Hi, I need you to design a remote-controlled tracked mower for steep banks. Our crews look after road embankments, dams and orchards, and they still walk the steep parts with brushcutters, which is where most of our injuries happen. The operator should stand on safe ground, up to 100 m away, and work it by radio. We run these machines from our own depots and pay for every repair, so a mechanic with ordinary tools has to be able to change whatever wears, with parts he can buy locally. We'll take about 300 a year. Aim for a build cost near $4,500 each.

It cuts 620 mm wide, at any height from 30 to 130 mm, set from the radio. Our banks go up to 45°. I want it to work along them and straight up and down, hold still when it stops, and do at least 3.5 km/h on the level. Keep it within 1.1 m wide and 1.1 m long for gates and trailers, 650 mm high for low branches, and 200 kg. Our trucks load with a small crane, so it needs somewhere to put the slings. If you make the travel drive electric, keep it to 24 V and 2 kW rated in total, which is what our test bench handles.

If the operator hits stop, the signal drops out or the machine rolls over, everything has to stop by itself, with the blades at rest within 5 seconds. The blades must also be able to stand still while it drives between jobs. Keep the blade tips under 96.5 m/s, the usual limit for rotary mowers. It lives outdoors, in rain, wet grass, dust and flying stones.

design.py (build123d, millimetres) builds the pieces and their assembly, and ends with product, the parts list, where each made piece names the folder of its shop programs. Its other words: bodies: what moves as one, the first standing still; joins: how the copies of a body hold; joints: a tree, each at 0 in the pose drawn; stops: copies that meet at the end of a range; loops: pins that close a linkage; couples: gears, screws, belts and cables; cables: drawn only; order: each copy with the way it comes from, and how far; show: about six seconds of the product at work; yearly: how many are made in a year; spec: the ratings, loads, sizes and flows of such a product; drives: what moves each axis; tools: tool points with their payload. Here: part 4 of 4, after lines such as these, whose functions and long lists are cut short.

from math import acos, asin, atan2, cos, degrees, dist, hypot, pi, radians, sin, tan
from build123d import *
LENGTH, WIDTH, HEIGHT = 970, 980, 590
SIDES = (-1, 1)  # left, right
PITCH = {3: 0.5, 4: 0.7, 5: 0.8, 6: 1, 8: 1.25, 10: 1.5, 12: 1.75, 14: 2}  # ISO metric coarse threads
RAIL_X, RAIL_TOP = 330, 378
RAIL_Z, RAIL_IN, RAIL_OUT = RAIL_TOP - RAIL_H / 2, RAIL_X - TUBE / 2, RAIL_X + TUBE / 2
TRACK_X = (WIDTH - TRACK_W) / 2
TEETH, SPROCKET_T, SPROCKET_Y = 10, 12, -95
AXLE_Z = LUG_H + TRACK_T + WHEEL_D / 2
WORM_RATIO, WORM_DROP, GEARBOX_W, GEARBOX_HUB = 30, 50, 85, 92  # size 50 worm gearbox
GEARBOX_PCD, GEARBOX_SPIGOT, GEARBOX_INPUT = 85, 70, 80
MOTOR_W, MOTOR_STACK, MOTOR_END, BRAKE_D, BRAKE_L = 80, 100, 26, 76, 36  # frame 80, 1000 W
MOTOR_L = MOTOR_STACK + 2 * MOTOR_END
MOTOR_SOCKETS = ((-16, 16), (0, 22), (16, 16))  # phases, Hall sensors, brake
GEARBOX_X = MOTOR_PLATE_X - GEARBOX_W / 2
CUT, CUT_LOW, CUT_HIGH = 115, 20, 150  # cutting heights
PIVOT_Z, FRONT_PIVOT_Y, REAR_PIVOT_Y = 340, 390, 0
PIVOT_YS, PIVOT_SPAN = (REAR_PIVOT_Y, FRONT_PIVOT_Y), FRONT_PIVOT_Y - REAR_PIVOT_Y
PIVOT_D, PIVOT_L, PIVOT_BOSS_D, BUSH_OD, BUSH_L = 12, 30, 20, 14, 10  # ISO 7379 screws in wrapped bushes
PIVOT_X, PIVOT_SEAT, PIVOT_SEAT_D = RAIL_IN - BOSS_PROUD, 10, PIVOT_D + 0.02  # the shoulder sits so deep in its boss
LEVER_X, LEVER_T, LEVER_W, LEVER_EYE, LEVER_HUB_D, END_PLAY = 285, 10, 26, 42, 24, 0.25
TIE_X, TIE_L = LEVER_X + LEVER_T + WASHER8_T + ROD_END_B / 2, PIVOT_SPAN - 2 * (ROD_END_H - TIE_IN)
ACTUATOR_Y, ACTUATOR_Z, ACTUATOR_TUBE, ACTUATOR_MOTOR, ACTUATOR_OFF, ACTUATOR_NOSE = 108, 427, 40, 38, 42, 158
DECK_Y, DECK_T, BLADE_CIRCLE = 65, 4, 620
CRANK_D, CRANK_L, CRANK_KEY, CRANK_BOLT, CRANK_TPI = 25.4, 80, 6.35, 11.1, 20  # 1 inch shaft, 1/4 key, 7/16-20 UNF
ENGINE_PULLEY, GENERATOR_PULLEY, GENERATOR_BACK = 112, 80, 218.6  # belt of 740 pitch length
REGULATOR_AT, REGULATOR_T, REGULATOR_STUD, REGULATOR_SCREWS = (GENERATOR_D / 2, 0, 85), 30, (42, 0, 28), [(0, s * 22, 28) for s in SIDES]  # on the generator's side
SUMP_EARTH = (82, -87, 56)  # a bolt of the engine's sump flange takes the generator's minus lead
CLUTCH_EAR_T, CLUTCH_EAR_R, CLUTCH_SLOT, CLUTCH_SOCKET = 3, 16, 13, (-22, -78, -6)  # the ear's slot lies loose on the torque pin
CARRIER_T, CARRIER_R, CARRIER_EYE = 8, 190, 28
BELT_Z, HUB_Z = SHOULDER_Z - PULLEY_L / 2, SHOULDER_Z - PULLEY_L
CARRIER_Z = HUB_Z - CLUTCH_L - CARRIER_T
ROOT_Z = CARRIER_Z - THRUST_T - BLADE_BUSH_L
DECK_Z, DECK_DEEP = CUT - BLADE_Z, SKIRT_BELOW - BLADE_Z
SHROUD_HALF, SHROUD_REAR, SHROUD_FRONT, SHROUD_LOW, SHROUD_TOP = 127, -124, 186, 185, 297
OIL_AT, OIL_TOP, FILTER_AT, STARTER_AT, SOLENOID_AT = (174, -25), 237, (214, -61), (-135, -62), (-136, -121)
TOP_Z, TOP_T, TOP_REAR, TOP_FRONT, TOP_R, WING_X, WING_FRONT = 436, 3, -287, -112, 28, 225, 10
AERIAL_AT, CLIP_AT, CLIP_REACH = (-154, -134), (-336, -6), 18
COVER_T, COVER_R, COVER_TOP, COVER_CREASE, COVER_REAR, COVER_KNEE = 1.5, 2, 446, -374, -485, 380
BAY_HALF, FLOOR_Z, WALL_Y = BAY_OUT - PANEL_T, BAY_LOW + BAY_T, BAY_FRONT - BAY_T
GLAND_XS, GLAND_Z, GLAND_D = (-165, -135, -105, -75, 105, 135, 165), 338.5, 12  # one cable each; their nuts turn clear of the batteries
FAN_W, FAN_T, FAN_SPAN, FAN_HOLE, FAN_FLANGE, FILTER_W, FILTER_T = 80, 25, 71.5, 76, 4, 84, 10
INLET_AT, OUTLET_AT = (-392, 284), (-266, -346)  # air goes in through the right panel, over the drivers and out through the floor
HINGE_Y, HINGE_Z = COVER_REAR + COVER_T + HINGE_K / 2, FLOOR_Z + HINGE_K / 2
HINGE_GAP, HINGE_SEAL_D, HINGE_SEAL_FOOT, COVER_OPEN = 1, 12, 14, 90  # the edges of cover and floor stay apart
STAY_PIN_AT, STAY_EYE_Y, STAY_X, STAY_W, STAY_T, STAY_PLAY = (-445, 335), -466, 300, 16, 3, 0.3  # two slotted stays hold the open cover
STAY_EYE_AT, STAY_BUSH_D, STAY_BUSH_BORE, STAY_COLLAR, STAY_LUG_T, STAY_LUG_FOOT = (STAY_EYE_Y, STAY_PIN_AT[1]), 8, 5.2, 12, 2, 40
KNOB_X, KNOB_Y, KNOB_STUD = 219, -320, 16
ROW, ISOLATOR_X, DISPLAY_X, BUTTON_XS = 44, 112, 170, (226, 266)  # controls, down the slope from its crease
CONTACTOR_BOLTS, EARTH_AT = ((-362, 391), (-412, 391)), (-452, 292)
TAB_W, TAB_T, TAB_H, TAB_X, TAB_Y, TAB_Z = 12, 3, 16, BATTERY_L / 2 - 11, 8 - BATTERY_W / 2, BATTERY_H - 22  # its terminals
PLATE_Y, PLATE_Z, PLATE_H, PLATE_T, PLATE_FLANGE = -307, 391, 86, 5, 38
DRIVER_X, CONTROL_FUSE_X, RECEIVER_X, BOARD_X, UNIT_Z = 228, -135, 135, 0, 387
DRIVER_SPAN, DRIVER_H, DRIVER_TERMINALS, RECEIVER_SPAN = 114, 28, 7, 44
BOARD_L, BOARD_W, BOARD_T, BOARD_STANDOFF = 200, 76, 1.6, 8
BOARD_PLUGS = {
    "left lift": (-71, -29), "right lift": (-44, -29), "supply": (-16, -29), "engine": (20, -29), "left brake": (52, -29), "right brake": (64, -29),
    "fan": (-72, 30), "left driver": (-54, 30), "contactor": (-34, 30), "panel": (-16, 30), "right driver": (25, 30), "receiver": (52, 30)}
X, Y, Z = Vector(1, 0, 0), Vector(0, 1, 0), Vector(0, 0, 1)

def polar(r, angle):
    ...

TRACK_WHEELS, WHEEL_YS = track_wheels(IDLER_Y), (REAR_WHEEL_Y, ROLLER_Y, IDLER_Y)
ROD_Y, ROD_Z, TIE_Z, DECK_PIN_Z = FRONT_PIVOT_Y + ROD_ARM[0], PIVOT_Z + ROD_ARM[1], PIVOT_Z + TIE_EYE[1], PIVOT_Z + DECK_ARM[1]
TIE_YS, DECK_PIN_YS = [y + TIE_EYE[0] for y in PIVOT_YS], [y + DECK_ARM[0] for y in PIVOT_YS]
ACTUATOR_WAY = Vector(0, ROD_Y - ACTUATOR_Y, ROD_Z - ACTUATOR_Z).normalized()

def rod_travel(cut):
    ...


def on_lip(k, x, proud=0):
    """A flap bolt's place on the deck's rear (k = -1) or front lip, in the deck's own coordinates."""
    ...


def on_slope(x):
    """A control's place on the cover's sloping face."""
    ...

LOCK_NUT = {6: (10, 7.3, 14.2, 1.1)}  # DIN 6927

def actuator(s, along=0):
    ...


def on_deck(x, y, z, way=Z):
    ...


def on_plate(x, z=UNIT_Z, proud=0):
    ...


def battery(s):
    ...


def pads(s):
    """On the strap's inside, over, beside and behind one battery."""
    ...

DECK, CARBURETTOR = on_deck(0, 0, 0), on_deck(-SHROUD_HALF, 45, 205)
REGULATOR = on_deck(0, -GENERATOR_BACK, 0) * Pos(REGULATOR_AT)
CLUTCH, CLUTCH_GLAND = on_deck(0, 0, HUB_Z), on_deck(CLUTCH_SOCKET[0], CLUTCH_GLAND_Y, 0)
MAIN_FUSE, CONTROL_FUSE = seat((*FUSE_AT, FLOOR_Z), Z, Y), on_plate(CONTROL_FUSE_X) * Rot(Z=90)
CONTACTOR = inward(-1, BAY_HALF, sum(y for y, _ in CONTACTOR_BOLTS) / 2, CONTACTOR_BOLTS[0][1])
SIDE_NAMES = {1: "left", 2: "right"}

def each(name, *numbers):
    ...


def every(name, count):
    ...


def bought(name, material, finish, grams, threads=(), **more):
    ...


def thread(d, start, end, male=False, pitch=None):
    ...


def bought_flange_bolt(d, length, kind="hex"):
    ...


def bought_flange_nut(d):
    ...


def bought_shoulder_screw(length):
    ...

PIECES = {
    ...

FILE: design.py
    "Crank key": bought("parallel key 1/4 x 1/4 x 2 1/4 inch", "steel C45", "bright steel", 17.6),
    "Crank bolt": bought("hexagon bolt 7/16-20 UNF x 1 1/2, grade 8", "alloy steel", "zinc steel", 40, [thread(CRANK_BOLT, 0, -38.1, True, 25.4 / CRANK_TPI)]),
    "Thrust washer": bought("plain washer ISO 7089 M22, 23 x 39 x 3, 300 HV", "hardened steel", "zinc steel", 18.3),
    "Rod washer": bought("large washer ISO 7093 M6, 6.4 x 18 x 1.6", "mild steel", "zinc steel", 2.8),
    "Panel shim": bought("shim ring DIN 988, 8 x 14 x 1", "steel", "bright steel", 0.8),
    "Plate shim": bought("shim ring DIN 988, 6 x 12 x 1", "steel", "bright steel", 0.7),
    "Flap nut": bought("all-metal locking flange nut M6, class 8, zinc plated, DIN 6927", "steel, class 8", "zinc steel", 4.3, [thread(6, 0, LOCK_NUT[6][1])]),
    "Guard nut": bought("hexagon weld nut M6, DIN 929, plain steel", "mild steel", "black paint", 2.9, [thread(6, 0, 5)]),
    "Weld nut": bought("hexagon weld nut M8, DIN 929, plain steel", "mild steel", "black paint", 5.8, [thread(8, 0, 6.5)]),
    "Pivot screw": bought_shoulder_screw(PIVOT_L + PIVOT_SEAT),
    **{name: bought_flange_bolt(*size) for name, size in {
        "Shaft bolt": (10, 30, "serrated self-locking hex"), "Hanger bolt": (8, 20), "Flap bolt": (6, 20), "Guard bolt": (6, 12), "Engine bolt": (10, 20), "Deck pin bolt": (8, 30),
        "Carrier bolt": (10, 20, "serrated self-locking hex"), "Bay bolt": (8, 20), "Panel bolt": (8, 16), "Earth stud": (8, 20), "Strap bolt": (6, 16)}.items()},
    **{name: bought_flange_nut(d) for name, d in {
        "Axle nut": 12, "Deck pin nut": 8, "Rod nut": 10, "Hanger nut": 8, "Generator nut": 8, "Blade nut": 12, "Clip nut": 5, "Stay nut": 5, "Side nut": 6, "Earth nut": 8, "Strap nut": 6}.items()},
    **{name: {"bought": size} for name, size in {
        "Axle bolt": "ISO4017 M12x130", "Tension screw": "ISO4017 M12x65", "Tension nut": "ISO4032 M12", "Gearbox screw": "ISO4762 M8x16", "Bearing bolt": "ISO4017 M14x35",
        "Jam nut": "ISO4035 M8", "Tie washer": "ISO7089 M8", "Tie bolt": "ISO4017 M8x25", "Rod screw": "ISO4762 M6x12", "Clevis screw": "ISO4762 M8x35",
        "Pulley bolt": "ISO4017 M6x20", "Blade bolt": "ISO4017 M12x35", "Plate post screw": "ISO4762 M8x16"}.items()},
    **{name: {"bought": size, "finish": "stainless steel"} for name, size in {
        "Side screw": "ISO4762 M6x16", "Contactor screw": "ISO4762 M6x12", "Unit screw": "ISO7380 M4x8", "Board screw": "ISO7380 M3x6", "Hinge screw": "ISO7380 M5x8",
        "Filter screw": "ISO7380 M4x16", "Filter nut": "ISO4032 M4"}.items()},
    **{name: {"bought": size, "finish": "blackened steel"} for name, size in {"Pin lock screw": "ISO4026 M6x16", "Clip screw": "ISO7380 M5x12", "Fuse screw": "ISO7380 M5x12", "Stay screw": "ISO7380 M5x20"}.items()},
}

ENGINE_PARTS = [f"{name}-1" for name in ("Engine block", "Engine shroud", "Shroud screw", "Fan guard", "Fan ring", "Fuel tank", "Vapour canister", "Canister valve", "Oil tube", "Oil cap", "Oil filter", "Starter", "Starter solenoid", "Carburettor", "Silencer")] + every("Tank cap", 2)
BODIES = {
    "frame": ["Cross member-1"],
    "deck": ["Deck top-1", "Belt guard-1", "Pulley guard-1", "Generator-1", "Regulator-1", "V-belt-1", "Torque pin-1", "Clutch field-1", "Gland-8", "Gland nut-8", *ENGINE_PARTS, *every("Skirt", 2), *every("Hanger", 2), *every("Hanger bolt", 6), *every("Hanger nut", 6), *every("Deck pin", 4), *every("Deck pin bolt", 4), *every("Deck pin nut", 4),
             *every("Flap", 2), *every("Flap strip", 2), *every("Flap bolt", 6), *every("Flap nut", 6), *every("Guard bolt", 8), *every("Guard nut", 8), *every("Engine bolt", 4), *every("Generator bolt", 4), *every("Generator nut", 4)],
    "rotor": ["Crankshaft-1", "Crank key-1", "Engine pulley-1", "Clutch rotor-1", "End washer-3", "Crank bolt-1"],
    "cutter": ["Clutch output-1", "Blade carrier-1", *every("Carrier bolt", 2), *every("Blade bush", 2), *every("Thrust washer", 2), *every("Blade bolt", 2), *every("Blade nut", 2)],
    "generator rotor": ["Generator rotor-1", "Generator key-1", "Generator pulley-1", "Pulley washer-1", "Pulley bolt-1"],
    "cover": ["Cover-1", "Cover seal-1", "Isolator-1", "Isolator nut-1", "Display-1", "Stop button body-1", "Button body-1", *every("Button nut", 2), *every("Hinge moving leaf", 3), *every("Hinge screw", 6),
              *every("Stay lug", 2), *each("Stay bush", 1, 3), *each("Stay screw", 1, 3), *each("Stay nut", 1, 3)],
    "isolator knob": ["Isolator knob-1"], "stop button": ["Stop button-1"], "start button": ["Button-1"],
}
JOINS, JOINTS, LOOPS, COUPLES, DRIVES = [], [], [], [], []


def hinge(name, on, at, axis, **more):
    JOINTS.append({"name": name, "type": "hinge", "on": on, "moves": name, "at": list(at), "axis": list(axis), **more})


def join(kind, first, others):
    JOINS.extend([first, other, kind] for other in others)


def put(copies, way=None, travel=60, **more):
    return {"put": [copies] if isinstance(copies, str) else copies, **({"from": list(way), "travel": travel} if way else {}), **more}


def group(name, steps, way, travel):
    return [{"group": name, "steps": steps}, put("@" + name, way, travel)]


# The steps of assembly, gathered by stage; welds are MIG, the weld nuts' projection welds; each weldment is coated before anything is bolted to it
WELDING, GUARD, RUNNING_GEAR, LINKAGE, TRACK_DRIVES, ACTUATORS, STAYS = [put("Cross member-1"), put(every("Bay boss", 2), Y, 40)], [], [], [], [], [], []
for i, side in SIDE_NAMES.items():
    s = SIDES[i - 1]
    out, pair, rail = X * s, (2 * i - 1, 2 * i), f"Side rail-{i}"
    own = lambda *names: [f"{name}-{i}" for name in names]

    # chassis
    join("weld", rail, ["Cross member-1", "Front member-1", *own("Outrigger", "Actuator post"), *each("Leg", *pair), *each("Pivot boss", *pair), *each("Drive boss", *pair)])
    join("weld", f"Outrigger-{i}", [*own("Outrigger cap", "Outrigger plug"), f"Guard post-{pair[0]}"])
    join("weld", "Front member-1", [f"Member cap-{i}", f"Guard post-{pair[1]}"])
    join("weld", f"Outrigger cap-{i}", [f"Line eye-{pair[0]}"])
    join("weld", f"Member cap-{i}", [f"Line eye-{pair[1]}"])
    join("weld", f"Guard arch-{i}", each("Guard post", *pair) + every("Cross bar", 2))
    join("weld", f"Track beam-{i}", each("Foot", *pair) + each("Gusset", *pair) + own("Bulkhead", "Diaphragm"))
    join("weld", f"Motor plate-{i}", each("Drive boss", *pair))
    JOINS += [[f"{name}-{k}", f"Foot-{k}", "weld"] for name in ("Leg", "Gusset") for k in pair]
    WELDING += [
        *group(f"{side} rail", [put(rail), put(each("Pivot boss", *pair) + each("Drive boss", *pair), out, 90), put(own("Motor plate"), -out, 20), put(own("Actuator post"), Z, 20)], out, 60),
        *group(f"{side} outrigger", [put(own("Outrigger")), put(own("Outrigger plug"), -out, 20), put(own("Outrigger cap"), out, 20)], -Y, 40),
        *group(f"{side} beam", [put(own("Track beam")), put(own("Bulkhead", "Diaphragm"), -Z, 110), put(each("Foot", *pair), Z, 30), put(each("Gusset", *pair), -out, 60), put(each("Leg", *pair), Z, 30)], -Z, 60)]
    GUARD += [put(own("Member cap"), out, 20), put(each("Line eye", *pair), out, 40), put(each("Guard post", *pair), Z, 30), put(own("Guard arch"), Z, 60)]

    # wheels
    for w, place in enumerate(("rear wheel", "roller", "idler")):
        j, name = 3 * (i - 1) + w + 1, f"{side} {place}"
        rings = (2 * j - 1, 2 * j)
        sleeves = each("Idler sleeve", *pair) if place == "idler" else each("Axle sleeve", 4 * i + 2 * w - 3, 4 * i + 2 * w - 2)
        BODIES[name] = [f"Wheel-{j}", *each("Wheel bearing outer ring", *rings)]
        join("press", f"Wheel-{j}", each("Wheel bearing outer ring", *rings))
        hinge(name, "frame", (s * TRACK_X, WHEEL_YS[w], AXLE_Z), -X)
        COUPLES.append({"follows": name, "drive": f"{side} track", "between": [f"Wheel-{j}", f"Sprocket-{i}"], "belt": f"Track-{i}"})
        steps = [put(f"Wheel-{j}")]
        for k, number, half in zip(SIDES, rings, sleeves):
            steps += [put([f"Wheel bearing outer ring-{number}", f"Wheel bearing inner ring-{number}"], X * k, 20), put(half, X * k, 50)]
        if place == "idler":
            steps.append(put(own("Tension yoke"), -Y, 110))
        if place == "rear wheel":
            RUNNING_GEAR += group(f"{side} tensioner", [put(own("Tension screw")), put(own("Tension nut"), Y, 60)], -Y, 45)
        RUNNING_GEAR += [*group(name, steps, -Z, 120), put(f"Axle bolt-{j}", out, 140), put(f"Axle nut-{j}", -out, 35)]

    # track drive
    BODIES[f"{side} track"] = [*own("Worm wheel", "Drive shaft", "Flange bearing inner ring", "Sprocket hub", "Sprocket", "End washer", "Shaft bolt"), *each("Shaft key", *pair)]
    BODIES[f"{side} motor"] = own("Worm", "Motor rotor", "Brake disc")
    join("weld", f"Sprocket hub-{i}", own("Sprocket"))
    hinge(f"{side} track", "frame", (s * TRACK_X, SPROCKET_Y, RAIL_Z), -X)
    hinge(f"{side} motor", "frame", (s * GEARBOX_X, SPROCKET_Y, RAIL_Z - WORM_DROP), Y)
    COUPLES.append({"follows": f"{side} motor", "drive": f"{side} track", "ratio": WORM_RATIO, "between": own("Worm", "Worm wheel"), "unit": True})
    DRIVES.append({"joint": f"{side} track", "by": own("Motor stator", "Motor rotor"), "rated": 68, "peak": 80, "speed": 666, "brake": True})  # the drivers limit the peak; 4 km/h at the 28 V of charging
    TRACK_DRIVES += [
        put(own("Gearbox housing", "Worm wheel", "Worm", "Motor case", "Motor stator", "Motor rotor", "Brake body", "Brake disc") + each("Output bearing", *pair) + each("Worm bearing", *pair), -out, 30),
        put(each("Gearbox screw", *range(4 * i - 3, 4 * i + 1)), out, 25),
        *group(f"{side} shaft", [put(own("Drive shaft")), put(f"Shaft key-{pair[0]}", Z, 15)], out, 190),
        put(own("Flange bearing housing", "Flange bearing outer ring", "Flange bearing inner ring"), out, 100), put(each("Bearing bolt", *pair), out, 45), put(f"Shaft key-{pair[1]}", Z, 15),
        *group(f"{side} sprocket", [put(own("Sprocket hub")), put(own("Sprocket"), out, 25)], out, 60),
        put(own("End washer"), out, 15), put(own("Shaft bolt"), out, 40)]

    # lift
    for k, end in enumerate(("rear", "front")):
        p, name, crank = pair[k], f"{side} {end} lever", f"{end.title()} lever-{i}"
        BODIES[name] = [crank, f"Lever hub-{p}", f"Rod end ball-{p}", f"Tie washer-{p}", f"Tie bolt-{p}", f"Deck bush-{p}", *each("Bush", 2 * p - 1, 2 * p)]
        join("weld", crank, [f"Lever hub-{p}"])
        join("press", f"Lever hub-{p}", each("Bush", 2 * p - 1, 2 * p))
        join("press", crank, [f"Deck bush-{p}"])
        hinge(name, "frame", (s * LEVER_X, PIVOT_YS[k], PIVOT_Z), X)
        if name != "left front lever":
            LOOPS.append({"between": [name, "deck"], "at": [s * LEVER_X, DECK_PIN_YS[k], DECK_PIN_Z], "axis": list(X)})
        LINKAGE += [*group(name, [put(crank), put(f"Lever hub-{p}", out, 40), put([f"Bush-{2 * p - 1}", f"Deck bush-{p}"], out, 20), put(f"Bush-{2 * p}", -out, 20)], -out, 30),
                    put(f"Pivot screw-{p}", -out, 65)]
    BODIES[f"{side} front lever"] += own("Rod pin", "Rod washer", "Rod screw", "Rod nut")
    BODIES[f"{side} tie rod"] = [f"Tie rod-{i}", *each("Rod end", *pair), *each("Jam nut", *pair)]
    BODIES[f"{side} actuator"] = own("Actuator housing", "Actuator wiper")
    BODIES[f"{side} lift"] = own("Actuator rod")
    hinge(f"{side} tie rod", f"{side} front lever", (s * TIE_X, TIE_YS[1], TIE_Z), X)
    hinge(f"{side} actuator", "frame", (s * RAIL_X, ACTUATOR_Y, ACTUATOR_Z), X)
    JOINTS.append({"name": f"{side} lift", "type": "slide", "on": f"{side} actuator", "moves": f"{side} lift", "at": [s * RAIL_X, ROD_Y, ROD_Z], "axis": list(ACTUATOR_WAY), "range": [rod_travel(CUT_LOW), rod_travel(CUT_HIGH)]})
    LOOPS += [{"between": [f"{side} tie rod", f"{side} rear lever"], "at": [s * TIE_X, TIE_YS[0], TIE_Z], "axis": list(X)},
              {"between": [f"{side} lift", f"{side} front lever"], "at": [s * RAIL_X, ROD_Y, ROD_Z], "axis": list(X)}]
    DRIVES.append({"joint": f"{side} lift", "by": own("Actuator housing", "Actuator rod"), "rated": 1500, "peak": 1500, "speed": 6, "brake": True})  # the screw locks itself
    LINKAGE += [
        put(own("Hanger"), -Z, 240), put(each("Deck pin", *pair), -out, 25), put(each("Deck pin bolt", *pair), -out, 40), put(each("Deck pin nut", *pair), out, 15), put(each("Tie washer", *pair), out, 10),
        *group(f"{side} tie rod", [put(own("Tie rod")), *[step for k, p in zip(SIDES, pair) for step in (put(f"Jam nut-{p}", Y * k, 25), put([f"Rod end-{p}", f"Rod end ball-{p}"], Y * k, 20))]], Z, 80),
        put(each("Tie bolt", *pair), out, 30)]
    ACTUATORS += [
        put(own("Rod pin"), out, 30), put(own("Rod nut"), -out, 15), put(own("Actuator housing", "Actuator wiper", "Actuator rod"), out, 25),
        put(own("Clevis"), Z, 30), put(own("Clevis screw"), Z, 40), put(own("Clevis pin"), out, 55), put(own("Pin lock screw"), -Y, 25),
        put(own("Rod washer"), out, 10), put(own("Rod screw"), out, 20)]

    # blade and cover knob
    BODIES[f"{side} blade"], BODIES[f"{side} knob"] = own("Blade"), own("Star knob")
    join("weld", "Deck top-1", own("Skirt"))
    join("weld", "Bay tray-1", [f"{side.title()} panel-1", f"Weld nut-{i}"])
    JOINTS.append({"name": f"{side} knob", "type": "screw", "on": "frame", "moves": f"{side} knob", "at": [s * KNOB_X, KNOB_Y, COVER_TOP], "axis": list(Z), "pitch": PITCH[8], "range": [0, 360 * KNOB_STUD / PITCH[8]], "comes_out": True})

    # stay and seals
    BODIES[f"{side} stay"] = own("Stay")
    join("weld", "Cover-1", own("Stay lug"))
    join("glue", "Bay tray-1", own("Hinge seal", "Corner seal"))
    join("glue", f"Motor case-{i}", own("Motor seal"))
    join("press", f"Battery-{i}", each("Terminal boot", *pair))
    LOOPS.append({"between": [f"{side} stay", "frame"], "type": "slot", "at": [s * STAY_X, *STAY_PIN_AT], "axis": list(X), "along": list(Y)})
    STAYS += [put(f"Stay bush-{pair[0]}", out, 12), put(f"Stay screw-{pair[0]}", -out, 25), put(own("Stay"), out, 12), put(f"Stay nut-{pair[0]}", out, 12),
              put(f"Stay bush-{pair[1]}", out, 12), put(f"Stay nut-{pair[1]}", -out, 12)]

hinge("deck", "left front lever", (-LEVER_X, DECK_PIN_YS[1], DECK_PIN_Z), X)
hinge("rotor", "deck", (0, DECK_Y, DECK_Z), -Z)
hinge("cutter", "rotor", (0, DECK_Y, DECK_Z + CARRIER_Z), -Z, holds_by=["Clutch rotor-1", "Clutch output-1"])  # with current it turns with the crankshaft; without, the brake holds it
hinge("generator rotor", "deck", (0, DECK_Y - GENERATOR_BACK, DECK_Z), -Z)
for s, side in zip(SIDES, SIDE_NAMES.values()):
    hinge(f"{side} blade", "cutter", (s * CARRIER_R, DECK_Y, DECK_Z + ROOT_Z), Z, holds_by="load")  # thrown out by speed; a stone swings it right round
hinge("cover", "frame", (0, HINGE_Y, HINGE_Z), X, range=[0, COVER_OPEN], after={"left knob": 360 * KNOB_STUD / PITCH[8], "right knob": 360 * KNOB_STUD / PITCH[8]}, holds_by="hand")
for s, side in zip(SIDES, SIDE_NAMES.values()):
    hinge(f"{side} stay", "cover", (s * STAY_X, *STAY_EYE_AT), X)
SLOPE_OUT = Plane(on_slope(0)).z_dir
hinge("isolator knob", "cover", on_slope(ISOLATOR_X).position, SLOPE_OUT, range=[0, 90], holds_by=["Isolator-1", "Isolator knob-1"])
for name, x, latch in zip(("stop button", "start button"), BUTTON_XS, ({"holds_by": ["Stop button body-1", "Stop button-1"]}, {})):
    JOINTS.append({"name": name, "type": "slide", "on": "cover", "moves": name, "at": list(on_slope(x).position), "axis": list(-SLOPE_OUT), "range": [0, 2.5], **latch})
COUPLES.append({"follows": "generator rotor", "drive": "rotor", "between": ["Generator pulley-1", "Engine pulley-1"], "belt": "V-belt-1"})
DRIVES.append({"joint": "rotor", "by": ["Engine block-1", "Crankshaft-1"], "rated": 28, "peak": 30, "speed": 17400, "brake": False})  # 2900 rpm: 94 m/s at the tips
join("weld", "Cross member-1", every("Bay boss", 2))
join("weld", "Top plate-1", every("Plate post", 4))
join("snap", "Cover-1", ["Display-1"])
join("glue", "Cover-1", ["Cover seal-1"])  # self-adhesive, as are the other seals
join("glue", "Bay tray-1", ["Battery mat-1"])  # self-adhesive
join("glue", "Battery strap-1", every("Battery pad", 6))  # self-adhesive
join("weld", "Deck top-1", every("Guard nut", 8) + ["Torque pin-1"])

CUTTER = [put("Blade carrier-1"), put(every("Thrust washer", 2), -Z, 15), put(every("Blade", 2), -Z, 20), put(every("Blade bush", 2), -Z, 25), put(every("Blade bolt", 2), -Z, 45), put(every("Blade nut", 2), Z, 25)]
DECK_UNIT = [
    put("Deck top-1"), put(every("Skirt", 2), -Z, 110), put(every("Guard nut", 8), Z, 15), put("Torque pin-1", -Z, 15), put("Gland-8", Z, 15), put("Gland nut-8", -Z, 15),
    put(ENGINE_PARTS + ["Crankshaft-1"], Z, 100), put(every("Engine bolt", 4), -Z, 30),
    put(["Generator-1", "Regulator-1", "Generator rotor-1"], Z, 250), put(every("Generator bolt", 4), -Z, 40), put(every("Generator nut", 4), Z, 25), put(["Crank key-1", "Generator key-1"], X, 15),
    put(["Engine pulley-1", "Generator pulley-1"], -Z, 80), put("Pulley washer-1", -Z, 10), put("Pulley bolt-1", -Z, 30),
    put("V-belt-1", in_place="wound"),  # laid over both pulleys with the generator slid forward
    *[step for i, out in enumerate([Plane(on_lip(k, 0)).z_dir for k in SIDES], 1) for step in (
        put(f"Flap-{i}", out, 20), put(f"Flap strip-{i}", out, 20), put(each("Flap bolt", 3 * i - 2, 3 * i - 1, 3 * i), out, 25), put(each("Flap nut", 3 * i - 2, 3 * i - 1, 3 * i), -out, 15))]]
BAY = [put("Bay tray-1"), put(every("Weld nut", 2), Z, 15), put("Left panel-1", -X, 20), put("Right panel-1", X, 20), put(every("Gland", 7), Y, 15), put(every("Gland nut", 7), -Y, 15),
       put("Bay fan-1", -X, 20), put("Air filter-1", X, 20), put(each("Filter nut", 1, 2), -Y, 70), put(each("Filter nut", 3, 4), path=[[0, 15, 0], [-60, 0, 0]]), put(each("Filter screw", 1, 2, 3, 4), X, 25),
       put("Air filter-2", -Z, 20), put(each("Filter screw", 5, 6, 7, 8), -Z, 25), put(each("Filter nut", 5, 6, 7, 8), path=[[0, 0, 15], [0, -190, 0]]),
       put("Earth stud-1", X, 30), put("Earth nut-1", -X, 25), put("Fuse holder-1", Z, 20), put("Fuse screw-1", -Z, 20)]
ELECTRONICS = [put("Electronics plate-1"), put(every("Motor driver", 2) + ["Control fuse holder-1", "Receiver-1"] + every("Standoff", 6), -Y, 30), put("Fuse screw-2", Y, 20), put(every("Unit screw", 6), -Y, 20),
               put("Control board-1", -Y, 20), put(every("Board screw", 6), -Y, 15)]

TOP = [put("Top plate-1"), put(every("Plate post", 4), -Z, 20), put("Aerial-1", Z, 20), put("Aerial nut-1", -Z, 20), put("Clip screw-1", Z, 20), put("Cable clip-1", -Z, 20), put("Clip nut-1", -Z, 20)]
COVER = [put("Cover-1"), put(every("Stay lug", 2), Y, 20), put("Cover seal-1", -SLOPE_OUT, 20), *STAYS,
         put(["Isolator-1", "Isolator knob-1"], SLOPE_OUT, 60), put("Display-1", SLOPE_OUT, 30), put(["Stop button body-1", "Stop button-1"], SLOPE_OUT, 45), put(["Button body-1", "Button-1"], SLOPE_OUT, 45),
         put(["Isolator nut-1", *every("Button nut", 2)], -SLOPE_OUT, 55), *[put([f"Hinge fixed leaf-{k}", f"Hinge moving leaf-{k}"], Y, 20) for k in (1, 2, 3)], put(every("Hinge screw", 6), -Y, 15)]
ORDER = [
    *WELDING, put("Front member-1", Y, 40), *GUARD, put(every("Cross bar", 2), Z, 60), *RUNNING_GEAR, *LINKAGE, *TRACK_DRIVES,
    *group("deck", DECK_UNIT, -Z, 560), put(every("Hanger bolt", 6), -Z, 130), put(every("Hanger nut", 6), Z, 15),
    put(["Clutch field-1", "Clutch rotor-1", "Clutch output-1"], -Z, 80), put("End washer-3", -Z, 20), put("Crank bolt-1", -Z, 55), *group("cutter", CUTTER, -Z, 80), put(every("Carrier bolt", 2), -Z, 30),
    put("Pulley guard-1", path=[[0, 135, 0], [0, 0, -110]]), put("Belt guard-1", -Z, 110), put(every("Guard bolt", 8), -Z, 25), *ACTUATORS,
    put(every("Motor seal", 2), in_place="wound"), *group("bay", BAY, -Y, 130), put(every("Bay bolt", 2), -Y, 30),
    {"group": "strap", "steps": [put("Battery strap-1"), *[put(f"Battery pad-{k}", Plane(place).z_dir, 10) for k, place in enumerate(pads(-1) + pads(1), 1)]]},
    put("Battery mat-1", Z, 10), put("Battery-1", -Y, 200), put("Battery-2", -Y, 200), put(every("Terminal boot", 4), Z, 25), put(every("Hinge seal", 2) + every("Corner seal", 2), Z, 15), put("@strap", Z, 130), put(every("Strap bolt", 2), -Z, 25), put(every("Strap nut", 2), Z, 20),
    *group("electronics", ELECTRONICS, -Y, 200), put(every("Plate shim", 4), -Y, 30), put(each("Side screw", 1, 2), -X, 25), put(each("Side screw", 3, 4), X, 25), put(each("Side nut", 1, 2), X, 12), put(each("Side nut", 3, 4), -X, 12),
    put(every("Panel shim", 2), Z, 40), put("Panel bolt-1", X, 25), put("Panel bolt-2", -X, 25),
    put("Contactor-1", X, 20), put(every("Contactor screw", 2), -X, 25), put(each("Side nut", 5, 6), X, 20),
    *group("top", TOP, Z, 60), put(every("Plate post screw", 4), -Z, 75),
    put(every("Track", 2), in_place="wound"),  # endless: levered over the sprocket with the idler slackened
    *group("cover", COVER, -Y, 200), put(each("Hinge screw", *range(7, 13)), -Z, 15),
    put("Stay screw-2", -X, 25), put("Stay screw-4", X, 25), put(every("Star knob", 2), Z, 25)]


# Supply rails and what hangs on them
#   24 V battery rail: two 12 V 20 Ah batteries, linked at their inner terminals; one lead on each terminal, under a boot; 10 mm2.
#       Minus goes to the earth stud, where all returns meet; plus goes through the 80 A fuse to the isolator.
#       The generator's regulator, 28 V 55 A, feeds in between fuse and isolator; 10 mm2. Its minus runs from a bare pad under its front screw
#       to the engine's sump flange, with slack for the belt's take-up, and on by the engine's earth lead; 10 mm2. The coated deck carries no current.
#   24 V switched rail, 70 A with both drivers at their limit: isolator to the contactor's inlet; 10 mm2. With the isolator open, nothing draws current.
#       It feeds the 24 V starter through its solenoid (10 mm2), and the 15 A control fuse, behind which 1.5 mm2 runs to the control board.
#       The board (10 A for lift, solenoid and blade clutch, 3 A for the rest) makes 5 V for processor, receiver and potentiometers, and 3.3 V for its tilt sensor.
#       Bay fan, 24 V 0.1 A: the board's fan plug, the only JST PH (housing PHR-2, 0.2 mm2). It carries off the 80 W of drivers, brakes and contactor with a rise of 10 K.
#   24 V drive rail: behind the contactor, to both motor drivers; each takes 30 A at most, and slows its motor on a steep climb to keep to that; 10 mm2.
#       Track motors, 50 A rated and 60 A peak: phases (3 x 6 mm2, silicone), Hall sensors and thermistor (6 cores) to their own driver; speed and direction from the board's driver plugs.
#   24 V run rail: through the stop button (closed at rest, latches open), the receiver's own relay (opened by the transmitter's stop button
#       or a lost signal) and the link relay, which the processor holds in only while the radio
#       answers and the machine leans less than 60 degrees. It feeds the contactor's coil (0.3 A), the brakes (0.5 A each, on without current),
#       the engine's fuel valve (0.3 A) and the other relays' coils. When it drops, tracks and blades are braked, the fuel is shut off and the ignition
#       is earthed; a broken engine loom shuts off the fuel too. The processor refuses to climb straight up more than 40 degrees.
#   Lift actuators, 24 V 3 A each with their end switches inside: one relay for their common lead and one for each side, so that
#       the side whose potentiometer runs 2 mm ahead waits for the other.
#   Blade clutch, 24 V 1.5 A, braked without current: its own relay, whose coil hangs on the run rail. The processor closes it on a channel of the radio,
#       never while the starter turns, and after a stop only once that channel has been switched off and on again.
#   Engine loom, six cores: fuel valve, solenoid's coil, earth, ignition, and the clutch's feed and return, which run on past the solenoid and through the deck.
#   Start button and display: panel plug; its six-core lead parts behind the display.
#   Receiver: earth, 5 V, signal, and the run rail to its stop relay and back, from the board's receiver plug; and a coaxial lead to the aerial.
def cable(d, colour, *corners):
    """A cable through corners, bent at over three diameters. A body's name among them holds for those that follow."""
    body, stops = "frame", []
    for corner in corners:
        body, stops = (corner, stops) if isinstance(corner, str) else (body, stops + [(body, Vector(corner))])
    ways = [(b[1] - a[1]).normalized() for a, b in zip(stops, stops[1:])]
    through = [(*stops[0], ways[0])]
    for (body, corner), into, away in zip(stops[1:], ways, ways[1:]):
        back = 3.3 * d * tan(radians(into.get_angle(away)) / 2)
        through += [(body, corner - into * back, into), (body, corner + away * back, away)] if back > 0.5 else [(body, corner, into)]
    through.append((*stops[-1], ways[-1]))
    return {"d": d, "finish": f"{colour} rubber", "through": [[body, list(point), list(way)] for body, point, way in through]}


def lead(place, *offsets):
    """Points in a piece's own coordinates, as it is placed."""
    return [(place * Pos(*offset)).position for offset in offsets]


def post(s, pole, rise):
    """From a battery's terminal upward."""
    return lead(battery(s) * Pos(pole * TAB_X, TAB_Y, TAB_Z + TAB_H), (0, 0, 0), (0, 0, rise))


def terminal(s, k, y):
    """From screw k, counted from the middle of a driver's row, back to y."""
    x = s * DRIVER_X + k * (DRIVER_SPAN - 24) / DRIVER_TERMINALS
    return [(x, PLATE_Y - PLATE_T - DRIVER_H - 8, UNIT_Z - 26), (x, y, UNIT_Z - 26)]


def plug(name, y):
    """From a plug of the control board back to y."""
    u, v = BOARD_PLUGS[name]
    return [(BOARD_X + u, PLATE_Y - PLATE_T - BOARD_STANDOFF - BOARD_T, UNIT_Z + v), (BOARD_X + u, y, UNIT_Z + v)]


def socket(s, k, y, pin=(0, 0)):
    """From a socket on a motor's brake back to y."""
    x, z = s * GEARBOX_X + MOTOR_SOCKETS[k][0] + pin[0], RAIL_Z - WORM_DROP + MOTOR_SOCKETS[k][1] + pin[1]
    return [(x, SPROCKET_Y - GEARBOX_INPUT - MOTOR_L - BRAKE_L - 8, z), (x, y, z)]


def wall(k, inside, outside):
    """Forward through a gland."""
    return [(GLAND_XS[k], inside, GLAND_Z), (GLAND_XS[k], outside, GLAND_Z)]


def slack(k, inside, x, y):
    """Through a gland, then in a free bight that ends at x, y and pays out as the deck swings down."""
    return [*wall(k, inside, -248), (GLAND_XS[k], -248, BIGHT_Z), "deck", (x, y, BIGHT_Z)]


def actuator_lead(s):
    """From under the top plate's wing into the gear case."""
    return [(s * LEAD_X, -70, LEAD_Z), (s * LEAD_X, 25, LEAD_Z), (s * 284, 62, 410), SIDE_NAMES[SIDES.index(s) + 1] + " actuator", *lead(actuator(s), (-16, 0, ACTUATOR_OFF), (13, 0, ACTUATOR_OFF))]


LEAD_X, LEAD_Z, HINGE_LANE, BIGHT_Z = -CLIP_AT[0] - CLIP_REACH, TOP_Z - TOP_T - 4.3, HINGE_Y + 5, 262
EARTH, FUSE_IN, FUSE_OUT = Vector(8 - BAY_HALF, *EARTH_AT), *lead(MAIN_FUSE, (-15, 0, 30), (15, 0, 30))
CONTROL_OUT, CONTROL_IN = lead(CONTROL_FUSE, (-15, 0, 30), (15, 0, 30))
SWITCHED, DRIVE_RAIL, COIL = lead(CONTACTOR, (-9, 0, 58), (9, 0, 58), (0, 16.5, 36))
SOLENOID, CHARGE = on_deck(*SOLENOID_AT, SHROUD_LOW - 5), lead(REGULATOR, REGULATOR_STUD)[0]
CABLES = [
    # battery rail; the isolator's leads run along the cover's hinge, so that they only twist
    cable(6, "black", *post(1, 1, 31), (150, -430, 349), (-200, -430, 349), (-268, -444, 356), (-268, -452, 292), EARTH),
    cable(6, "red", *post(1, -1, 14), (34, -457, 376), (-34, -457, 376), *post(-1, 1, 14)[::-1]),
    cable(6, "red", *post(-1, -1, 27), FUSE_IN + Z * 62, FUSE_IN),
    cable(6, "red", FUSE_OUT, FUSE_OUT + Z * 24, (-250, -440, 305), (-245, HINGE_LANE, 300), (-245, HINGE_LANE, 256), (-60, HINGE_LANE, 256),
          "cover", (60, HINGE_LANE, 256), (ISOLATOR_X + 9, HINGE_LANE, 256), *lead(on_slope(ISOLATOR_X), (9, -98, -44), (9, -3, -44))),
    cable(6, "red", SWITCHED, (-215, -396, 391), (-215, HINGE_LANE, 350), (-215, HINGE_LANE, 265), (-60, HINGE_LANE, 265),
          "cover", (60, HINGE_LANE, 265), (ISOLATOR_X - 9, HINGE_LANE, 265), *lead(on_slope(ISOLATOR_X), (-9, -98, -44), (-9, -3, -44))),
    # drive rail
    cable(6, "red", DRIVE_RAIL + (-4, 0, -3), (-262, -378, 361), terminal(-1, -3, 0)[0]),
    cable(6, "red", DRIVE_RAIL, (-200, -378, 391), (-150, -362, 391), (150, -362, 391), *terminal(1, -3, -388)[::-1]),
    cable(6, "black", EARTH, (-285, -448, 292), (-275, -415, 292), (-254, -405, 352), terminal(-1, -2, 0)[0]),
    cable(6, "black", EARTH, (-280, -440, 310), (-250, -420, 349), (160, -420, 349), *terminal(1, -2, -405)[::-1]),
    # charging
    cable(6, "red", FUSE_OUT, (-205, -428, GLAND_Z), *slack(4, -432, 140, CHARGE.Y - 20), (140, CHARGE.Y, CHARGE.Z), CHARGE),
    cable(6, "black", "deck", *lead(REGULATOR * Pos(REGULATOR_SCREWS[1]), (REGULATOR_T + 4, 0, 0), (70, 0, 0)), *lead(DECK * Pos(SUMP_EARTH), (52, -52, 0), (0, 0, 0))),
    # starter and engine
    cable(6, "red", SWITCHED, (-228, -402, 380), (-185, -398, GLAND_Z), *slack(2, -396, -120, -120), *lead(SOLENOID, (-11, -38, -50), (-11, -36, 21), (-11, -3, 21))),
    cable(6, "black", "deck", *lead(SOLENOID, (11, -3, 21), (11, -28, 21), (11, -28, -62)), *lead(on_deck(*STARTER_AT, 118), (0, -32, 0))),
    cable(6, "black", EARTH, (-270, -432, 300), (-215, -408, GLAND_Z), *slack(3, -408, -88, -110), *lead(DECK, (-70, -165, SHROUD_LOW - 2.5), (-70, SHROUD_REAR, SHROUD_LOW - 2.5))),
    cable(6.5, "black", *plug("engine", -384), (-100, -384, 358), *slack(1, -384, -157, -130), (-159, -88, 402), (-168, -20, 410), *lead(CARBURETTOR, (-16, -60, -2), (-16, -28, -2))),
    cable(5, "black", "deck", *lead(CARBURETTOR, (-26, -18, 0), (-50, -18, 0)), (-177, 20, 388), (-177, -56, 384), *lead(SOLENOID, (-18, 0, -12))),
    # blade clutch
    cable(4, "blue", "deck", *lead(SOLENOID, (-8, 3, -30), (-8, 3, -140)), *lead(CLUTCH_GLAND, (0, 0, 40), (0, 0, HUB_Z + CLUTCH_SOCKET[2])), *lead(CLUTCH, CLUTCH_SOCKET)),
    # track motors: phases, Hall sensors, brakes, commands
    *[cable(5, "black", *socket(s, 0, y, polar(3, 60 + 120 * k)), *terminal(s, k, y)[::-1]) for s in SIDES for k, y in ((1, -402), (2, -396), (3, -390))],
    *[cable(4, "grey", *socket(s, 1, -385), *terminal(s, 0, -385)[::-1]) for s in SIDES],
    cable(4, "blue", *socket(-1, 2, -386), (-170, -386, 330), (-135, -394, 358), *plug("left brake", -394)[::-1]),
    cable(4, "blue", *socket(1, 2, -414), (225, -414, 376), (165, -400, 366), *plug("right brake", -394)[::-1]),
    cable(3, "grey", *plug("left driver", -360), (-241, -360, 405), *terminal(-1, -1, -360)[::-1]),
    cable(3, "grey", *plug("right driver", -354), (215, -354, 417), *terminal(1, -1, -360)[::-1]),
    # lift
    cable(6, "black", *plug("left lift", -352), (-130, -352, 358), *wall(0, -352, -240), (-175, -240, 426), (-LEAD_X, -160, LEAD_Z), *actuator_lead(-1)),
    cable(6, "black", *plug("right lift", -354), (-15, -354, 380), (GLAND_XS[6], -354, 380), *wall(6, -354, -240), (175, -240, 426), (LEAD_X, -160, LEAD_Z), *actuator_lead(1)),
    # control
    cable(6, "red", SWITCHED, (-215, -388, 402), CONTROL_IN - Y * 40, CONTROL_IN),
    cable(3, "red", CONTROL_OUT, CONTROL_OUT - Y * 22, *[(x - 2, y, z) for x, y, z in plug("supply", -368)[::-1]]),
    cable(3, "black", *[(x + 2, y, z) for x, y, z in plug("supply", -375)], (-40, -375, 370), (-225, -375, 372), *terminal(-1, -2, -362)[::-1]),
    cable(4, "blue", *plug("contactor", COIL.Y), COIL + (0, 0, 15), COIL),
    cable(3, "black", *plug("fan", -352), (-60, -376, 426), (200, -376, 402), (272, -374, 385), (272, -420, 318), (BAY_HALF - FAN_T, INLET_AT[0] - 28, INLET_AT[1] + 34)),
    *[cable(1.5, colour, *[(x + aside, y, z) for x, y, z in plug("receiver", -346 + aside)], *lead(on_plate(RECEIVER_X), (aside, 30, 36 - aside), (aside, -14, 36 - aside), (aside, -14, 20)))
      for aside, colour in ((-2, "black"), (0, "red"), (2, "white"), (4, "blue"), (6, "blue"))],
    cable(4, "black", *lead(on_plate(RECEIVER_X), (0, -23, 8)), *wall(5, PLATE_Y - PLATE_T - 8, -256), (GLAND_XS[5], -256, 406), (AERIAL_AT[0], -256, 406), (*AERIAL_AT, 406), (*AERIAL_AT, TOP_Z - 12)),
    cable(5, "grey", *plug("panel", -366), (280, -366, 417), (280, HINGE_LANE, 305), (280, HINGE_LANE, 257), (258, HINGE_LANE, 257),
          "cover", (222, HINGE_LANE, 257), (195, HINGE_LANE, 257), *lead(on_slope(DISPLAY_X), (25, -97, -40), (20, 0, -40), (20, 0, -18))),
    *[cable(2, "white", "cover", *lead(on_slope(DISPLAY_X), (26, 4 * n - 6, -18), (26, 4 * n - 6, -42 - 3 * n)), *lead(on_slope(x), (tab, 0, -42 - 3 * n), (tab, 0, -33)))
      for n, (x, tab) in enumerate((x, tab) for x in BUTTON_XS for tab in (-4, 4))],
]

product = {
    "name": "Remote-controlled tracked slope mower",
    "yearly": 300,
    "pieces": PIECES,
    "bodies": BODIES,
    "joins": JOINS,
    "joints": JOINTS,
    "stops": [{"joint": "cover", "at": COVER_OPEN, "between": [f"Stay-{i}", f"Stay bush-{2 * i}"]} for i in SIDE_NAMES],
    "loops": LOOPS,
    "couples": COUPLES,
    "drives": DRIVES,
    "tools": [{"on": "Blade carrier-1", "at": [0, DECK_Y, CUT], "payload_kg": 0}],
    "cables": CABLES,
    "order": ORDER,
    "show": [
        {"move": {"left lift": rod_travel(CUT_HIGH), "rotor": 720, "cutter": -720}, "seconds": 1},
        {"move": {"left lift": rod_travel(CUT_LOW), "rotor": 2160}, "seconds": 1.5},
        {"move": {"left track": 360, "right track": 360, "rotor": 4320}, "seconds": 1.5, "steady": True},
        {"move": {"left track": 540, "right track": 180, "rotor": 5760}, "seconds": 1, "steady": True},
        {"move": {"left lift": 0, "rotor": 7200, "cutter": -2160}, "seconds": 1},
    ],
    "spec": {
        "size": [WIDTH, LENGTH, HEIGHT], "grams": 183000, "volts": 24, "watts": 2000,
        "loads": [*[{"joint": f"{side} track", "newton_metres": 80} for side in SIDE_NAMES.values()],  # the drives' peak
                  *[{"on": f"Cross bar-{k}", "newtons": 900, "way": list(Z)} for k in (1, 2)]],  # lifted by its bars
    },
}
